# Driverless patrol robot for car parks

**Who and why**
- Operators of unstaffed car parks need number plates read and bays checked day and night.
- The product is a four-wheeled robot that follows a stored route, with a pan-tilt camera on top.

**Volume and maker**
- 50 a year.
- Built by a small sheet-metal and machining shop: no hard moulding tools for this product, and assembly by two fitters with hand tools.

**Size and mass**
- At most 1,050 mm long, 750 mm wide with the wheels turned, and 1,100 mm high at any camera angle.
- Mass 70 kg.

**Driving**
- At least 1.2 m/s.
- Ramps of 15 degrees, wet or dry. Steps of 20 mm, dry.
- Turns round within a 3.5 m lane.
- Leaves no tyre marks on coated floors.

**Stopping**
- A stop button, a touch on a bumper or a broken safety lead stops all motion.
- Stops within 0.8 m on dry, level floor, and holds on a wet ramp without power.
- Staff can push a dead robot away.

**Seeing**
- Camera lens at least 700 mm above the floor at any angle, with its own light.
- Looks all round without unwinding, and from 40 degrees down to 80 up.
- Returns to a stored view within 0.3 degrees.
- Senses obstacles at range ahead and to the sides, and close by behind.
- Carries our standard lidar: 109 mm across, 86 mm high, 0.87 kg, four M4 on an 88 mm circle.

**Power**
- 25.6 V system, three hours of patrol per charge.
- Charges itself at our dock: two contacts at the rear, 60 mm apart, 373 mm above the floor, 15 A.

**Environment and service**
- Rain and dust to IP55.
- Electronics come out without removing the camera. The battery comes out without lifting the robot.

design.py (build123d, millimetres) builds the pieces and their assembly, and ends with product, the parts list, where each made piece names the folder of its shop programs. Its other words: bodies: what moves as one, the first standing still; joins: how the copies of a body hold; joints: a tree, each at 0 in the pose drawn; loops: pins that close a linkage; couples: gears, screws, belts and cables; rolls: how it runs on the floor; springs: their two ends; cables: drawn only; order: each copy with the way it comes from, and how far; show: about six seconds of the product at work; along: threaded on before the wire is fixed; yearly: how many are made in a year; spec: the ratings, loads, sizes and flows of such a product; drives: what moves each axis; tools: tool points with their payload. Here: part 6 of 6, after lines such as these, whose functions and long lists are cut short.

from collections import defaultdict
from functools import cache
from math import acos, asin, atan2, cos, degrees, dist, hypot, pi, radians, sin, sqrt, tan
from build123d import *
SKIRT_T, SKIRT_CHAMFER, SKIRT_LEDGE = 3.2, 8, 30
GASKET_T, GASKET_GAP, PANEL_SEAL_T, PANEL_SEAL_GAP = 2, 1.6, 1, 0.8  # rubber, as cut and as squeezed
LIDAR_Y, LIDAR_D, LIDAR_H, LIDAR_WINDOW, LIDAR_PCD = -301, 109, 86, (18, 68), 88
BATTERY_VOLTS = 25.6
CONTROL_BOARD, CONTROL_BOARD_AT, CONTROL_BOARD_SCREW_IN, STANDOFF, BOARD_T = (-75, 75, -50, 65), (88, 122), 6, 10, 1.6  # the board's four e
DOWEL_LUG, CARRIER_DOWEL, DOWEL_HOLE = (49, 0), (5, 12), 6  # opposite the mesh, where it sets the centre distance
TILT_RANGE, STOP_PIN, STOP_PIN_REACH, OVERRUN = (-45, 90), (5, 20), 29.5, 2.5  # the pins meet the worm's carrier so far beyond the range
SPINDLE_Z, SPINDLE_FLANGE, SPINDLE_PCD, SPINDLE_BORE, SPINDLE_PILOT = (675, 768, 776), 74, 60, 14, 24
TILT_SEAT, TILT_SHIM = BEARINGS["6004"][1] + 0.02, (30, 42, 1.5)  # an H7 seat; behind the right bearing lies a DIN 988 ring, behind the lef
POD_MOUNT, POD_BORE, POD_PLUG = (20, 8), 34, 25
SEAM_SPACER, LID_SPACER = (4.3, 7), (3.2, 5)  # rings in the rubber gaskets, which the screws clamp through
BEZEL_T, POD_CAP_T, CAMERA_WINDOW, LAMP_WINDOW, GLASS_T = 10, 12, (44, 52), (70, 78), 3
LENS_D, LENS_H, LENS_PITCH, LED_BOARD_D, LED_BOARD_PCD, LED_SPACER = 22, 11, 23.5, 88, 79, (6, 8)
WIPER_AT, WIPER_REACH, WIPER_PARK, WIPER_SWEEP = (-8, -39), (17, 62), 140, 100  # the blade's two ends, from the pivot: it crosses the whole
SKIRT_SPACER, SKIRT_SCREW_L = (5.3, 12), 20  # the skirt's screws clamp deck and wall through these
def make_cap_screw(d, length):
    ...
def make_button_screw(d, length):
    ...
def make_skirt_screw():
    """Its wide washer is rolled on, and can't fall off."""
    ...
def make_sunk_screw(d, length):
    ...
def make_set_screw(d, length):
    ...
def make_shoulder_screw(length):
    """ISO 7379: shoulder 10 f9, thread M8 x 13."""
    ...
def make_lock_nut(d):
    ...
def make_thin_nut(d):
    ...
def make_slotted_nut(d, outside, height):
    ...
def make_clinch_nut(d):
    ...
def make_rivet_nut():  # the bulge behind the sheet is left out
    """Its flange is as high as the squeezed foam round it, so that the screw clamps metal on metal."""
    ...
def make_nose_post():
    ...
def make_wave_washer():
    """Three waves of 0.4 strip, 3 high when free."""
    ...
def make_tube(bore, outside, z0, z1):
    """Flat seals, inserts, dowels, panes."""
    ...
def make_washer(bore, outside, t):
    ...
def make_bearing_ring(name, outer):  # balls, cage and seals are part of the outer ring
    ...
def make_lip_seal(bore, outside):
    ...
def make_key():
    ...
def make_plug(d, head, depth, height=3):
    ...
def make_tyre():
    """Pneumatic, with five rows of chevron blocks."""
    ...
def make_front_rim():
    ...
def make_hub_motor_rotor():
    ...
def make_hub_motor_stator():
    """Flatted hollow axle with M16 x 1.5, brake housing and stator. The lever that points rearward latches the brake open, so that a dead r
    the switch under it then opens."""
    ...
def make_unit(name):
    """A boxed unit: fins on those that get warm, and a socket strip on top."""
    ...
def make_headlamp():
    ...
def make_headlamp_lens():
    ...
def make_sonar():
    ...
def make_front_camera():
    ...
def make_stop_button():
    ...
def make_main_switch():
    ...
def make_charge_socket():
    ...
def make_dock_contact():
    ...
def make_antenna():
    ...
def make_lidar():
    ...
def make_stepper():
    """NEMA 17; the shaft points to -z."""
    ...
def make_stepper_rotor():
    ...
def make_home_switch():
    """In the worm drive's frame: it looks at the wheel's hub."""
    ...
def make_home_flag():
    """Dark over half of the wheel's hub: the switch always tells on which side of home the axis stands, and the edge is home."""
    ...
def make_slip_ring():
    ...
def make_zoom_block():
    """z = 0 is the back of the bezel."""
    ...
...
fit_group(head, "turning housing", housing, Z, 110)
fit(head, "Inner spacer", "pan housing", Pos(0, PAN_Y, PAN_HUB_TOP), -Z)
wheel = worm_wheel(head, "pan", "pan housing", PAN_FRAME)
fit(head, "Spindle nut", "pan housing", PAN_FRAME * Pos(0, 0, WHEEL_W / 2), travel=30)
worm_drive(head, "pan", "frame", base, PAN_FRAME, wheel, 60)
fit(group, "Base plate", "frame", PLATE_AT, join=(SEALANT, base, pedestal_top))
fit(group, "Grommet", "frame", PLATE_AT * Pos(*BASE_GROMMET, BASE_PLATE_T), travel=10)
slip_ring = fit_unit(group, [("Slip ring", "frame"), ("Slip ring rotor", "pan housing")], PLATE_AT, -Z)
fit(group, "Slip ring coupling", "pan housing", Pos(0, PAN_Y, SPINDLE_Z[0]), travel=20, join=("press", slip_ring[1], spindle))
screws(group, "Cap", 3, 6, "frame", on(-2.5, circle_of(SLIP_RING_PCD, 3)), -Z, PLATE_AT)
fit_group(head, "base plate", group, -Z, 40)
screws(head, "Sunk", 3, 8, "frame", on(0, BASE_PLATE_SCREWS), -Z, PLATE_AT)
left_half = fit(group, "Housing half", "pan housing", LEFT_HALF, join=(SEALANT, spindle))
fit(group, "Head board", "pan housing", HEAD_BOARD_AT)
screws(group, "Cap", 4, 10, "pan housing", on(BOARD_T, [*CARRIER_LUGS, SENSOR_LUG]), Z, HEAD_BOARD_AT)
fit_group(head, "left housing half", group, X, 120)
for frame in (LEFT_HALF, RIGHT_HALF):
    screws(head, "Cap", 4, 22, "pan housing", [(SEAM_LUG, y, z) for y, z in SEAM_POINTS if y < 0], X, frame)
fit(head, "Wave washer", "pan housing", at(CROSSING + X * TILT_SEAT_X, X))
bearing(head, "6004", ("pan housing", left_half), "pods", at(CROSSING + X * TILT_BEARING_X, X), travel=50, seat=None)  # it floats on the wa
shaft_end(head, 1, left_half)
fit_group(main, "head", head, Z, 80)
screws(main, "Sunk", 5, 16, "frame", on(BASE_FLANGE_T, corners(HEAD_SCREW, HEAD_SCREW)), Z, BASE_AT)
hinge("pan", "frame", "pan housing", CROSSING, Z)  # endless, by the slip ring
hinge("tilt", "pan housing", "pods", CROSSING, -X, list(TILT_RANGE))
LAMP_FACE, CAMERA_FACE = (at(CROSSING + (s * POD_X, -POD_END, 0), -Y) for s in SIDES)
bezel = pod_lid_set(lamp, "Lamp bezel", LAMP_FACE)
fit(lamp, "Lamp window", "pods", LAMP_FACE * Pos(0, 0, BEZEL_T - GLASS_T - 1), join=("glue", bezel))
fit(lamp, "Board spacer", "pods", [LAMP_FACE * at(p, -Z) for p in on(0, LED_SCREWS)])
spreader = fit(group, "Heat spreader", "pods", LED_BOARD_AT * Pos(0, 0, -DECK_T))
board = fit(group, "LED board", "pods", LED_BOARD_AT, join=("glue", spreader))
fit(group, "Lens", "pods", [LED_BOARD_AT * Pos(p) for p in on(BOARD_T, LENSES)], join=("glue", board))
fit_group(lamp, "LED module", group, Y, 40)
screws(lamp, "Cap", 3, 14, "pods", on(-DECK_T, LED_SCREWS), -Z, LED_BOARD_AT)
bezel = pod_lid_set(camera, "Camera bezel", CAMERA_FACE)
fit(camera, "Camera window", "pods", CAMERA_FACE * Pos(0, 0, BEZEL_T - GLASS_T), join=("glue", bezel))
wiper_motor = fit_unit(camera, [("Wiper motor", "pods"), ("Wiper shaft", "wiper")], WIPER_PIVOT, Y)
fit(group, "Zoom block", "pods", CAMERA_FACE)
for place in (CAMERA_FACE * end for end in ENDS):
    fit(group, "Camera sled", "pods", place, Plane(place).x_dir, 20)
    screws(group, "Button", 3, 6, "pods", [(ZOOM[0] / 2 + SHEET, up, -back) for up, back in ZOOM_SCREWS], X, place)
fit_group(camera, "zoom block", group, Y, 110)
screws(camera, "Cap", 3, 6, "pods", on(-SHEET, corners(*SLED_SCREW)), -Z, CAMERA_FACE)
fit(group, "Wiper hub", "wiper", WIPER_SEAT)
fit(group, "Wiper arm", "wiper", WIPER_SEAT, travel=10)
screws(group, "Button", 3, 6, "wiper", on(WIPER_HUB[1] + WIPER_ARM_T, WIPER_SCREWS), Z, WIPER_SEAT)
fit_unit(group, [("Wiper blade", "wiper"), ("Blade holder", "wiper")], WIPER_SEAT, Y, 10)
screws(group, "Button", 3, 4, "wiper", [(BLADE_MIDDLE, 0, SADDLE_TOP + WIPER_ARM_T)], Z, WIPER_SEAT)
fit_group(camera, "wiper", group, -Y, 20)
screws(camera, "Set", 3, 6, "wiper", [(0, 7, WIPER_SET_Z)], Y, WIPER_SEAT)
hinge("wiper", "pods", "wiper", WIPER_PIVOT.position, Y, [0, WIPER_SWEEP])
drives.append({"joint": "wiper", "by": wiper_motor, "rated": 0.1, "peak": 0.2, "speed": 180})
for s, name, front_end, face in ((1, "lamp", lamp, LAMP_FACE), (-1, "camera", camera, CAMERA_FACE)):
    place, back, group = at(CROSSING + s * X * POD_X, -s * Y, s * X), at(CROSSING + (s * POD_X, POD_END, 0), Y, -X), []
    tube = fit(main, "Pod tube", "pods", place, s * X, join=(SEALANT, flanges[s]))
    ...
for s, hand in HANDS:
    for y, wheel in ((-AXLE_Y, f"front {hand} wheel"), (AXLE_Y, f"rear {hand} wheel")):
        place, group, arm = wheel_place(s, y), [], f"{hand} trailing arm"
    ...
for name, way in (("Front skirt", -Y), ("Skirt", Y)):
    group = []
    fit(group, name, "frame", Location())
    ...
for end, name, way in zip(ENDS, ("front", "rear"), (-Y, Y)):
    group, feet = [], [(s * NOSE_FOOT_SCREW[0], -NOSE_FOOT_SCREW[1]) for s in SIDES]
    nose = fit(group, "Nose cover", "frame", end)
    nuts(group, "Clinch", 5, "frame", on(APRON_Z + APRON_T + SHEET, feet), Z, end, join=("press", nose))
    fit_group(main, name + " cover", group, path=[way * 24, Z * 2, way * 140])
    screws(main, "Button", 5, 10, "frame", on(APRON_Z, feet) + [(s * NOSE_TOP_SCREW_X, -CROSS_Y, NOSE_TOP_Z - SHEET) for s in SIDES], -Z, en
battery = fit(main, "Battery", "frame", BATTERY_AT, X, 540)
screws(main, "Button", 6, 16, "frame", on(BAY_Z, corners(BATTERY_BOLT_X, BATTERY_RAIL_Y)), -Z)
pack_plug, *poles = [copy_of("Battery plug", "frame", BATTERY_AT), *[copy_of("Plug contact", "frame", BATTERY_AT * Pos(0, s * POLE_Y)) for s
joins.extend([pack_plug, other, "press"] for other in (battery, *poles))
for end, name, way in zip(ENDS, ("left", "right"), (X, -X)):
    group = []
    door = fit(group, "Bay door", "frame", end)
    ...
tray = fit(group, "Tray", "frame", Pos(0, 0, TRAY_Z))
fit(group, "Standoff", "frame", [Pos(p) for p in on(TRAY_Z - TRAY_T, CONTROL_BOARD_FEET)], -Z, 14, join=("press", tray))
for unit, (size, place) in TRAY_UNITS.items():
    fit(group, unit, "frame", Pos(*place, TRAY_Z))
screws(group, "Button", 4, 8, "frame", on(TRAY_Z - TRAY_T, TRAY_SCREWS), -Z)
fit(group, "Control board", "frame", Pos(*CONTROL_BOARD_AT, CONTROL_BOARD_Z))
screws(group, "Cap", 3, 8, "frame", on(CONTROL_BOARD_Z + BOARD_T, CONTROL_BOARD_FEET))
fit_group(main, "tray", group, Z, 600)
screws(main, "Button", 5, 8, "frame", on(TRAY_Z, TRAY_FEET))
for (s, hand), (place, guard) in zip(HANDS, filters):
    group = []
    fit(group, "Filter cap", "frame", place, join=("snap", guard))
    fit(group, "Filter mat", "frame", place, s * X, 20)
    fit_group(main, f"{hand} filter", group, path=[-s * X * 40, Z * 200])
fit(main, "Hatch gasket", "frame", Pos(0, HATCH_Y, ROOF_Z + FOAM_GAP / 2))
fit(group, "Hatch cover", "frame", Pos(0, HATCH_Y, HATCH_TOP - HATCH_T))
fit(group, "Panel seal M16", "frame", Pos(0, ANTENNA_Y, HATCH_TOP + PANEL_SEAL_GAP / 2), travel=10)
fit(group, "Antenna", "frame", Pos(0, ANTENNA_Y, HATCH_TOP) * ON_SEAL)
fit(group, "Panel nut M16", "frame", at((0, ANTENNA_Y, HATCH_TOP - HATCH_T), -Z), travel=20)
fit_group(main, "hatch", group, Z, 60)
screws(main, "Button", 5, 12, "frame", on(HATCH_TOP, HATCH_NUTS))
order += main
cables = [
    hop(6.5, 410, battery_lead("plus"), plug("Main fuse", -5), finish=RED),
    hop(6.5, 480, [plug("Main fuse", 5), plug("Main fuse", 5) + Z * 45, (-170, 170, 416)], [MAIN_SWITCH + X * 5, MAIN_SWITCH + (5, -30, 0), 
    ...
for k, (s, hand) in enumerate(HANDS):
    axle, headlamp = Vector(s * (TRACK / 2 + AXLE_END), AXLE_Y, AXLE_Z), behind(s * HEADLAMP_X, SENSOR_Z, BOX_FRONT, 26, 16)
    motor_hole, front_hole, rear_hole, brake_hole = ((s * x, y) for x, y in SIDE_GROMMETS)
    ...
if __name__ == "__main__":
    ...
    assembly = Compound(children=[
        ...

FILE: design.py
        *[place * make_tube(3, 4.2, 0, STANDOFF) for place in places["Standoff"]],  # Standoff
        *[place * make_unit("Computer") for place in places["Computer"]],  # Computer
        *[place * make_unit("Ethernet switch") for place in places["Ethernet switch"]],  # Ethernet switch
        *[place * make_unit("Router") for place in places["Router"]],  # Router
        *[place * make_unit("Inertial unit") for place in places["Inertial unit"]],  # Inertial unit
        *[place * make_unit("Converter") for place in places["Converter"]],  # Converter
        *[place * make_unit("Live fuse block") for place in places["Live fuse block"]],  # Live fuse block
        *[place * make_unit("Drive fuse block") for place in places["Drive fuse block"]],  # Drive fuse block
        *[place * make_tube(16, 22, -PANEL_SEAL_T / 2, PANEL_SEAL_T / 2) for place in places["Panel seal M16"]],  # Panel seal M16
        *[place * make_tube(22, 30, -PANEL_SEAL_T / 2, PANEL_SEAL_T / 2) for place in places["Panel seal M22"]],  # Panel seal M22
        *[place * make_sonar() for place in places["Sonar"]],  # Sonar
        *[place * make_front_camera() for place in places["Front camera"]],  # Front camera
        *[place * make_headlamp() for place in places["Headlamp"]],  # Headlamp
        *[place * make_headlamp_lens() for place in places["Headlamp lens"]],  # Headlamp lens
        *[place * make_stop_button() for place in places["Stop button"]],  # Stop button
        *[place * make_main_switch() for place in places["Main switch"]],  # Main switch
        *[place * make_charge_socket() for place in places["Charge socket"]],  # Charge socket
        *[place * make_dock_contact() for place in places["Dock contact"]],  # Dock contact
        *[place * make_tube(0, 30, 4, 9) for place in places["Dock pad"]],  # Dock pad
        *[place * make_antenna() for place in places["Antenna"]],  # Antenna
        *[place * make_washer(*SKIRT_SPACER, SKIRT_T) for place in places["Skirt spacer"]],  # Skirt spacer
        *[place * make_skirt_screw() for place in places["Skirt screw"]],  # Skirt screw
        *[place * make_rivet_nut() for place in places["Rivet nut"]],  # Rivet nut
        *[place * make_nose_post() for place in places["Nose post"]],  # Nose post
        *[place * make_lidar() for place in places["Lidar"]],  # Lidar
        *[place * make_tube(LIDAR_D - 6, LIDAR_D, *LIDAR_WINDOW) for place in places["Lidar window"]],  # Lidar window
        *[place * make_bearing_ring("6004", outer=True) for place in places["Bearing 6004 outer"]],  # Bearing 6004 outer
        *[place * make_bearing_ring("6004", outer=False) for place in places["Bearing 6004 inner"]],  # Bearing 6004 inner
        *[place * make_key() for place in places["Key"]],  # Key
        *[place * make_bearing_ring("626", outer=True) for place in places["Bearing 626 outer"]],  # Bearing 626 outer
        *[place * make_bearing_ring("626", outer=False) for place in places["Bearing 626 inner"]],  # Bearing 626 inner
        *[place * make_stepper() for place in places["Stepper"]],  # Stepper
        *[place * make_stepper_rotor() for place in places["Stepper rotor"]],  # Stepper rotor
        *[place * make_home_switch() for place in places["Home switch"]],  # Home switch
        *[place * make_home_flag() for place in places["Home flag"]],  # Home flag
        *[place * make_tube(0, 4, 0, 12) for place in places["Dowel"]],  # Dowel
        *[place * make_tube(0, CARRIER_DOWEL[0], 0, CARRIER_DOWEL[1]) for place in places["Carrier dowel"]],  # Carrier dowel
        *[place * make_tube(0, STOP_PIN[0], 0, STOP_PIN[1]) for place in places["Stop pin"]],  # Stop pin
        *[place * make_washer(*TILT_SHIM) for place in places["Shim ring"]],  # Shim ring
        *[place * make_wave_washer() for place in places["Wave washer"]],  # Wave washer
        *[place * make_washer(*SEAM_SPACER, GASKET_GAP) for place in places["Seam spacer"]],  # Seam spacer
        *[place * make_lip_seal(30, 42) for place in places["Tilt seal"]],  # Tilt seal
        *[place * make_slotted_nut(20, 32, 6) for place in places["Shaft nut"]],  # Shaft nut
        *[place * make_bearing_ring("6008", outer=True) for place in places["Bearing 6008 outer"]],  # Bearing 6008 outer
        *[place * make_bearing_ring("6008", outer=False) for place in places["Bearing 6008 inner"]],  # Bearing 6008 inner
        *[place * make_lip_seal(48, 62) for place in places["Pan seal"]],  # Pan seal
        *[place * make_slotted_nut(30, 45, 7) for place in places["Spindle nut"]],  # Spindle nut
        *[place * make_tube(7.7, SPINDLE_BORE + 0.4, 0, 9) for place in places["Slip ring coupling"]],  # Slip ring coupling
        *[place * make_slip_ring() for place in places["Slip ring"]],  # Slip ring

        *[place * make_tube(0, 8, -29.9, 20) for place in places["Slip ring rotor"]],  # Slip ring rotor
        *[place * make_tube(0, LAMP_WINDOW[1] - 0.4, 0, GLASS_T) for place in places["Lamp window"]],  # Lamp window
        *[place * make_washer(3.2, *LED_SPACER) for place in places["Board spacer"]],  # Board spacer
        *[place * make_lens() for place in places["Lens"]],  # Lens
        *[place * make_tube(0, CAMERA_WINDOW[1] - 0.4, 0, GLASS_T) for place in places["Camera window"]],  # Camera window
        *[place * make_wiper_motor() for place in places["Wiper motor"]],  # Wiper motor
        *[place * make_wiper_shaft() for place in places["Wiper shaft"]],  # Wiper shaft
        *[place * make_zoom_block() for place in places["Zoom block"]],  # Zoom block
        *[place * make_wiper_blade() for place in places["Wiper blade"]],  # Wiper blade
        *[place * make_blade_holder() for place in places["Blade holder"]],  # Blade holder
        *[place * make_plug(POD_PLUG + 1.4, POD_PLUG + 4, 6) for place in places["Pod plug"]],  # Pod plug
        *[place * make_washer(*LID_SPACER, GASKET_GAP) for place in places["Lid spacer"]],  # Lid spacer
        *[place * make_desiccant() for place in places["Desiccant"]],  # Desiccant
        *[place * make_front_rim() for place in places["Front rim"]],  # Front rim
        *[place * make_tyre() for place in places["Tyre"]],  # Tyre
        *[place * make_hub_motor_stator() for place in places["Hub motor stator"]],  # Hub motor stator
        *[place * make_hub_motor_rotor() for place in places["Hub motor rotor"]],  # Hub motor rotor
        *[place * make_button_screw(3, 4) for place in places["Button screw M3x4"]],  # Button screw M3x4
        *[place * make_button_screw(3, 6) for place in places["Button screw M3x6"]],  # Button screw M3x6
        *[place * make_button_screw(4, 10) for place in places["Button screw M4x10"]],  # Button screw M4x10
        *[place * make_button_screw(4, 22) for place in places["Button screw M4x22"]],  # Button screw M4x22
        *[place * make_button_screw(4, 8) for place in places["Button screw M4x8"]],  # Button screw M4x8
        *[place * make_button_screw(5, 10) for place in places["Button screw M5x10"]],  # Button screw M5x10
        *[place * make_button_screw(5, 12) for place in places["Button screw M5x12"]],  # Button screw M5x12
        *[place * make_button_screw(5, 16) for place in places["Button screw M5x16"]],  # Button screw M5x16
        *[place * make_button_screw(5, 8) for place in places["Button screw M5x8"]],  # Button screw M5x8
        *[place * make_button_screw(6, 16) for place in places["Button screw M6x16"]],  # Button screw M6x16
        *[place * make_cap_screw(10, 20) for place in places["Cap screw M10x20"]],  # Cap screw M10x20
        *[place * make_cap_screw(3, 10) for place in places["Cap screw M3x10"]],  # Cap screw M3x10
        *[place * make_cap_screw(3, 12) for place in places["Cap screw M3x12"]],  # Cap screw M3x12
        *[place * make_cap_screw(3, 14) for place in places["Cap screw M3x14"]],  # Cap screw M3x14
        *[place * make_cap_screw(3, 16) for place in places["Cap screw M3x16"]],  # Cap screw M3x16
        *[place * make_cap_screw(3, 6) for place in places["Cap screw M3x6"]],  # Cap screw M3x6
        *[place * make_cap_screw(3, 8) for place in places["Cap screw M3x8"]],  # Cap screw M3x8
        *[place * make_cap_screw(4, 10) for place in places["Cap screw M4x10"]],  # Cap screw M4x10
        *[place * make_cap_screw(4, 12) for place in places["Cap screw M4x12"]],  # Cap screw M4x12
        *[place * make_cap_screw(4, 14) for place in places["Cap screw M4x14"]],  # Cap screw M4x14
        *[place * make_cap_screw(4, 22) for place in places["Cap screw M4x22"]],  # Cap screw M4x22
        *[place * make_cap_screw(5, 12) for place in places["Cap screw M5x12"]],  # Cap screw M5x12
        *[place * make_cap_screw(5, 30) for place in places["Cap screw M5x30"]],  # Cap screw M5x30
        *[place * make_cap_screw(5, 40) for place in places["Cap screw M5x40"]],  # Cap screw M5x40
        *[place * make_cap_screw(6, 16) for place in places["Cap screw M6x16"]],  # Cap screw M6x16
        *[place * make_cap_screw(6, 20) for place in places["Cap screw M6x20"]],  # Cap screw M6x20
        *[place * make_cap_screw(6, 30) for place in places["Cap screw M6x30"]],  # Cap screw M6x30
        *[place * make_cap_screw(6, 40) for place in places["Cap screw M6x40"]],  # Cap screw M6x40
        *[place * make_cap_screw(8, 25) for place in places["Cap screw M8x25"]],  # Cap screw M8x25
        *[place * make_cap_screw(8, 35) for place in places["Cap screw M8x35"]],  # Cap screw M8x35
        *[place * make_cap_screw(8, 45) for place in places["Cap screw M8x45"]],  # Cap screw M8x45
        *[place * make_cap_screw(8, 50) for place in places["Cap screw M8x50"]],  # Cap screw M8x50
        *[place * make_clinch_nut(3) for place in places["Clinch nut M3"]],  # Clinch nut M3
        *[place * make_clinch_nut(4) for place in places["Clinch nut M4"]],  # Clinch nut M4
        *[place * make_clinch_nut(5) for place in places["Clinch nut M5"]],  # Clinch nut M5
        *[place * make_clinch_nut(6) for place in places["Clinch nut M6"]],  # Clinch nut M6
        *[place * make_lock_nut(6) for place in places["Lock nut M6"]],  # Lock nut M6
        *[place * make_lock_nut(8) for place in places["Lock nut M8"]],  # Lock nut M8
        *[place * make_slotted_nut(16, 24, 5) for place in places["Panel nut M16"]],  # Panel nut M16
        *[place * make_slotted_nut(22, 30, 5) for place in places["Panel nut M22"]],  # Panel nut M22
        *[place * make_set_screw(3, 4) for place in places["Set screw M3x4"]],  # Set screw M3x4
        *[place * make_set_screw(3, 6) for place in places["Set screw M3x6"]],  # Set screw M3x6
        *[place * make_set_screw(4, 6) for place in places["Set screw M4x6"]],  # Set screw M4x6
        *[place * make_shoulder_screw(50) for place in places["Shoulder screw 10x50"]],  # Shoulder screw 10x50
        *[place * make_shoulder_screw(60) for place in places["Shoulder screw 10x60"]],  # Shoulder screw 10x60
        *[place * make_shoulder_screw(80) for place in places["Shoulder screw 10x80"]],  # Shoulder screw 10x80
        *[place * make_sunk_screw(3, 8) for place in places["Sunk screw M3x8"]],  # Sunk screw M3x8
        *[place * make_sunk_screw(4, 14) for place in places["Sunk screw M4x14"]],  # Sunk screw M4x14
        *[place * make_sunk_screw(4, 35) for place in places["Sunk screw M4x35"]],  # Sunk screw M4x35
        *[place * make_sunk_screw(5, 16) for place in places["Sunk screw M5x16"]],  # Sunk screw M5x16
        *[place * make_thin_nut(5) for place in places["Thin nut M5"]],  # Thin nut M5
        *[place * make_thin_nut(6) for place in places["Thin nut M6"]],  # Thin nut M6
    ])

product = {
    "name": "Wheeled inspection patrol robot",
    "yearly": 50,
    "pieces": pieces,
    "bodies": dict(bodies),
    "joins": joins,
    "joints": joints,
    "loops": loops,
    "couples": couples,
    "springs": springs,
    "drives": drives,
    "tools": [{"on": "Camera bezel-1", "at": rounded((CAMERA_FACE * Pos(0, 0, BEZEL_T)).position), "payload_kg": 0}],  # camera and lamp are built in; it carries nothing else
    "rolls": {"along": [0, -1, 0], "wheels": wheels},
    "cables": cables,
    "order": order,
    "show": [
        {"light": True, "seconds": 0.3},
        {"move": {"roll": 400, "steering": 20, "left fan": 720, "right fan": 720}, "seconds": 1.4},
        {"move": {"steering": -20, "pan": 60, "tilt": -25}, "seconds": 1.3},
        {"move": {"steering": 0, "pan": -70, "tilt": 50}, "seconds": 1.5},
        {"move": {"pan": 0, "tilt": 0, "wiper": WIPER_SWEEP}, "seconds": 1},
        {"move": {"wiper": 0, "roll": 0}, "seconds": 1},
    ],
    "spec": {"grams": 70000, "volts": BATTERY_VOLTS, "ip": 55},
}
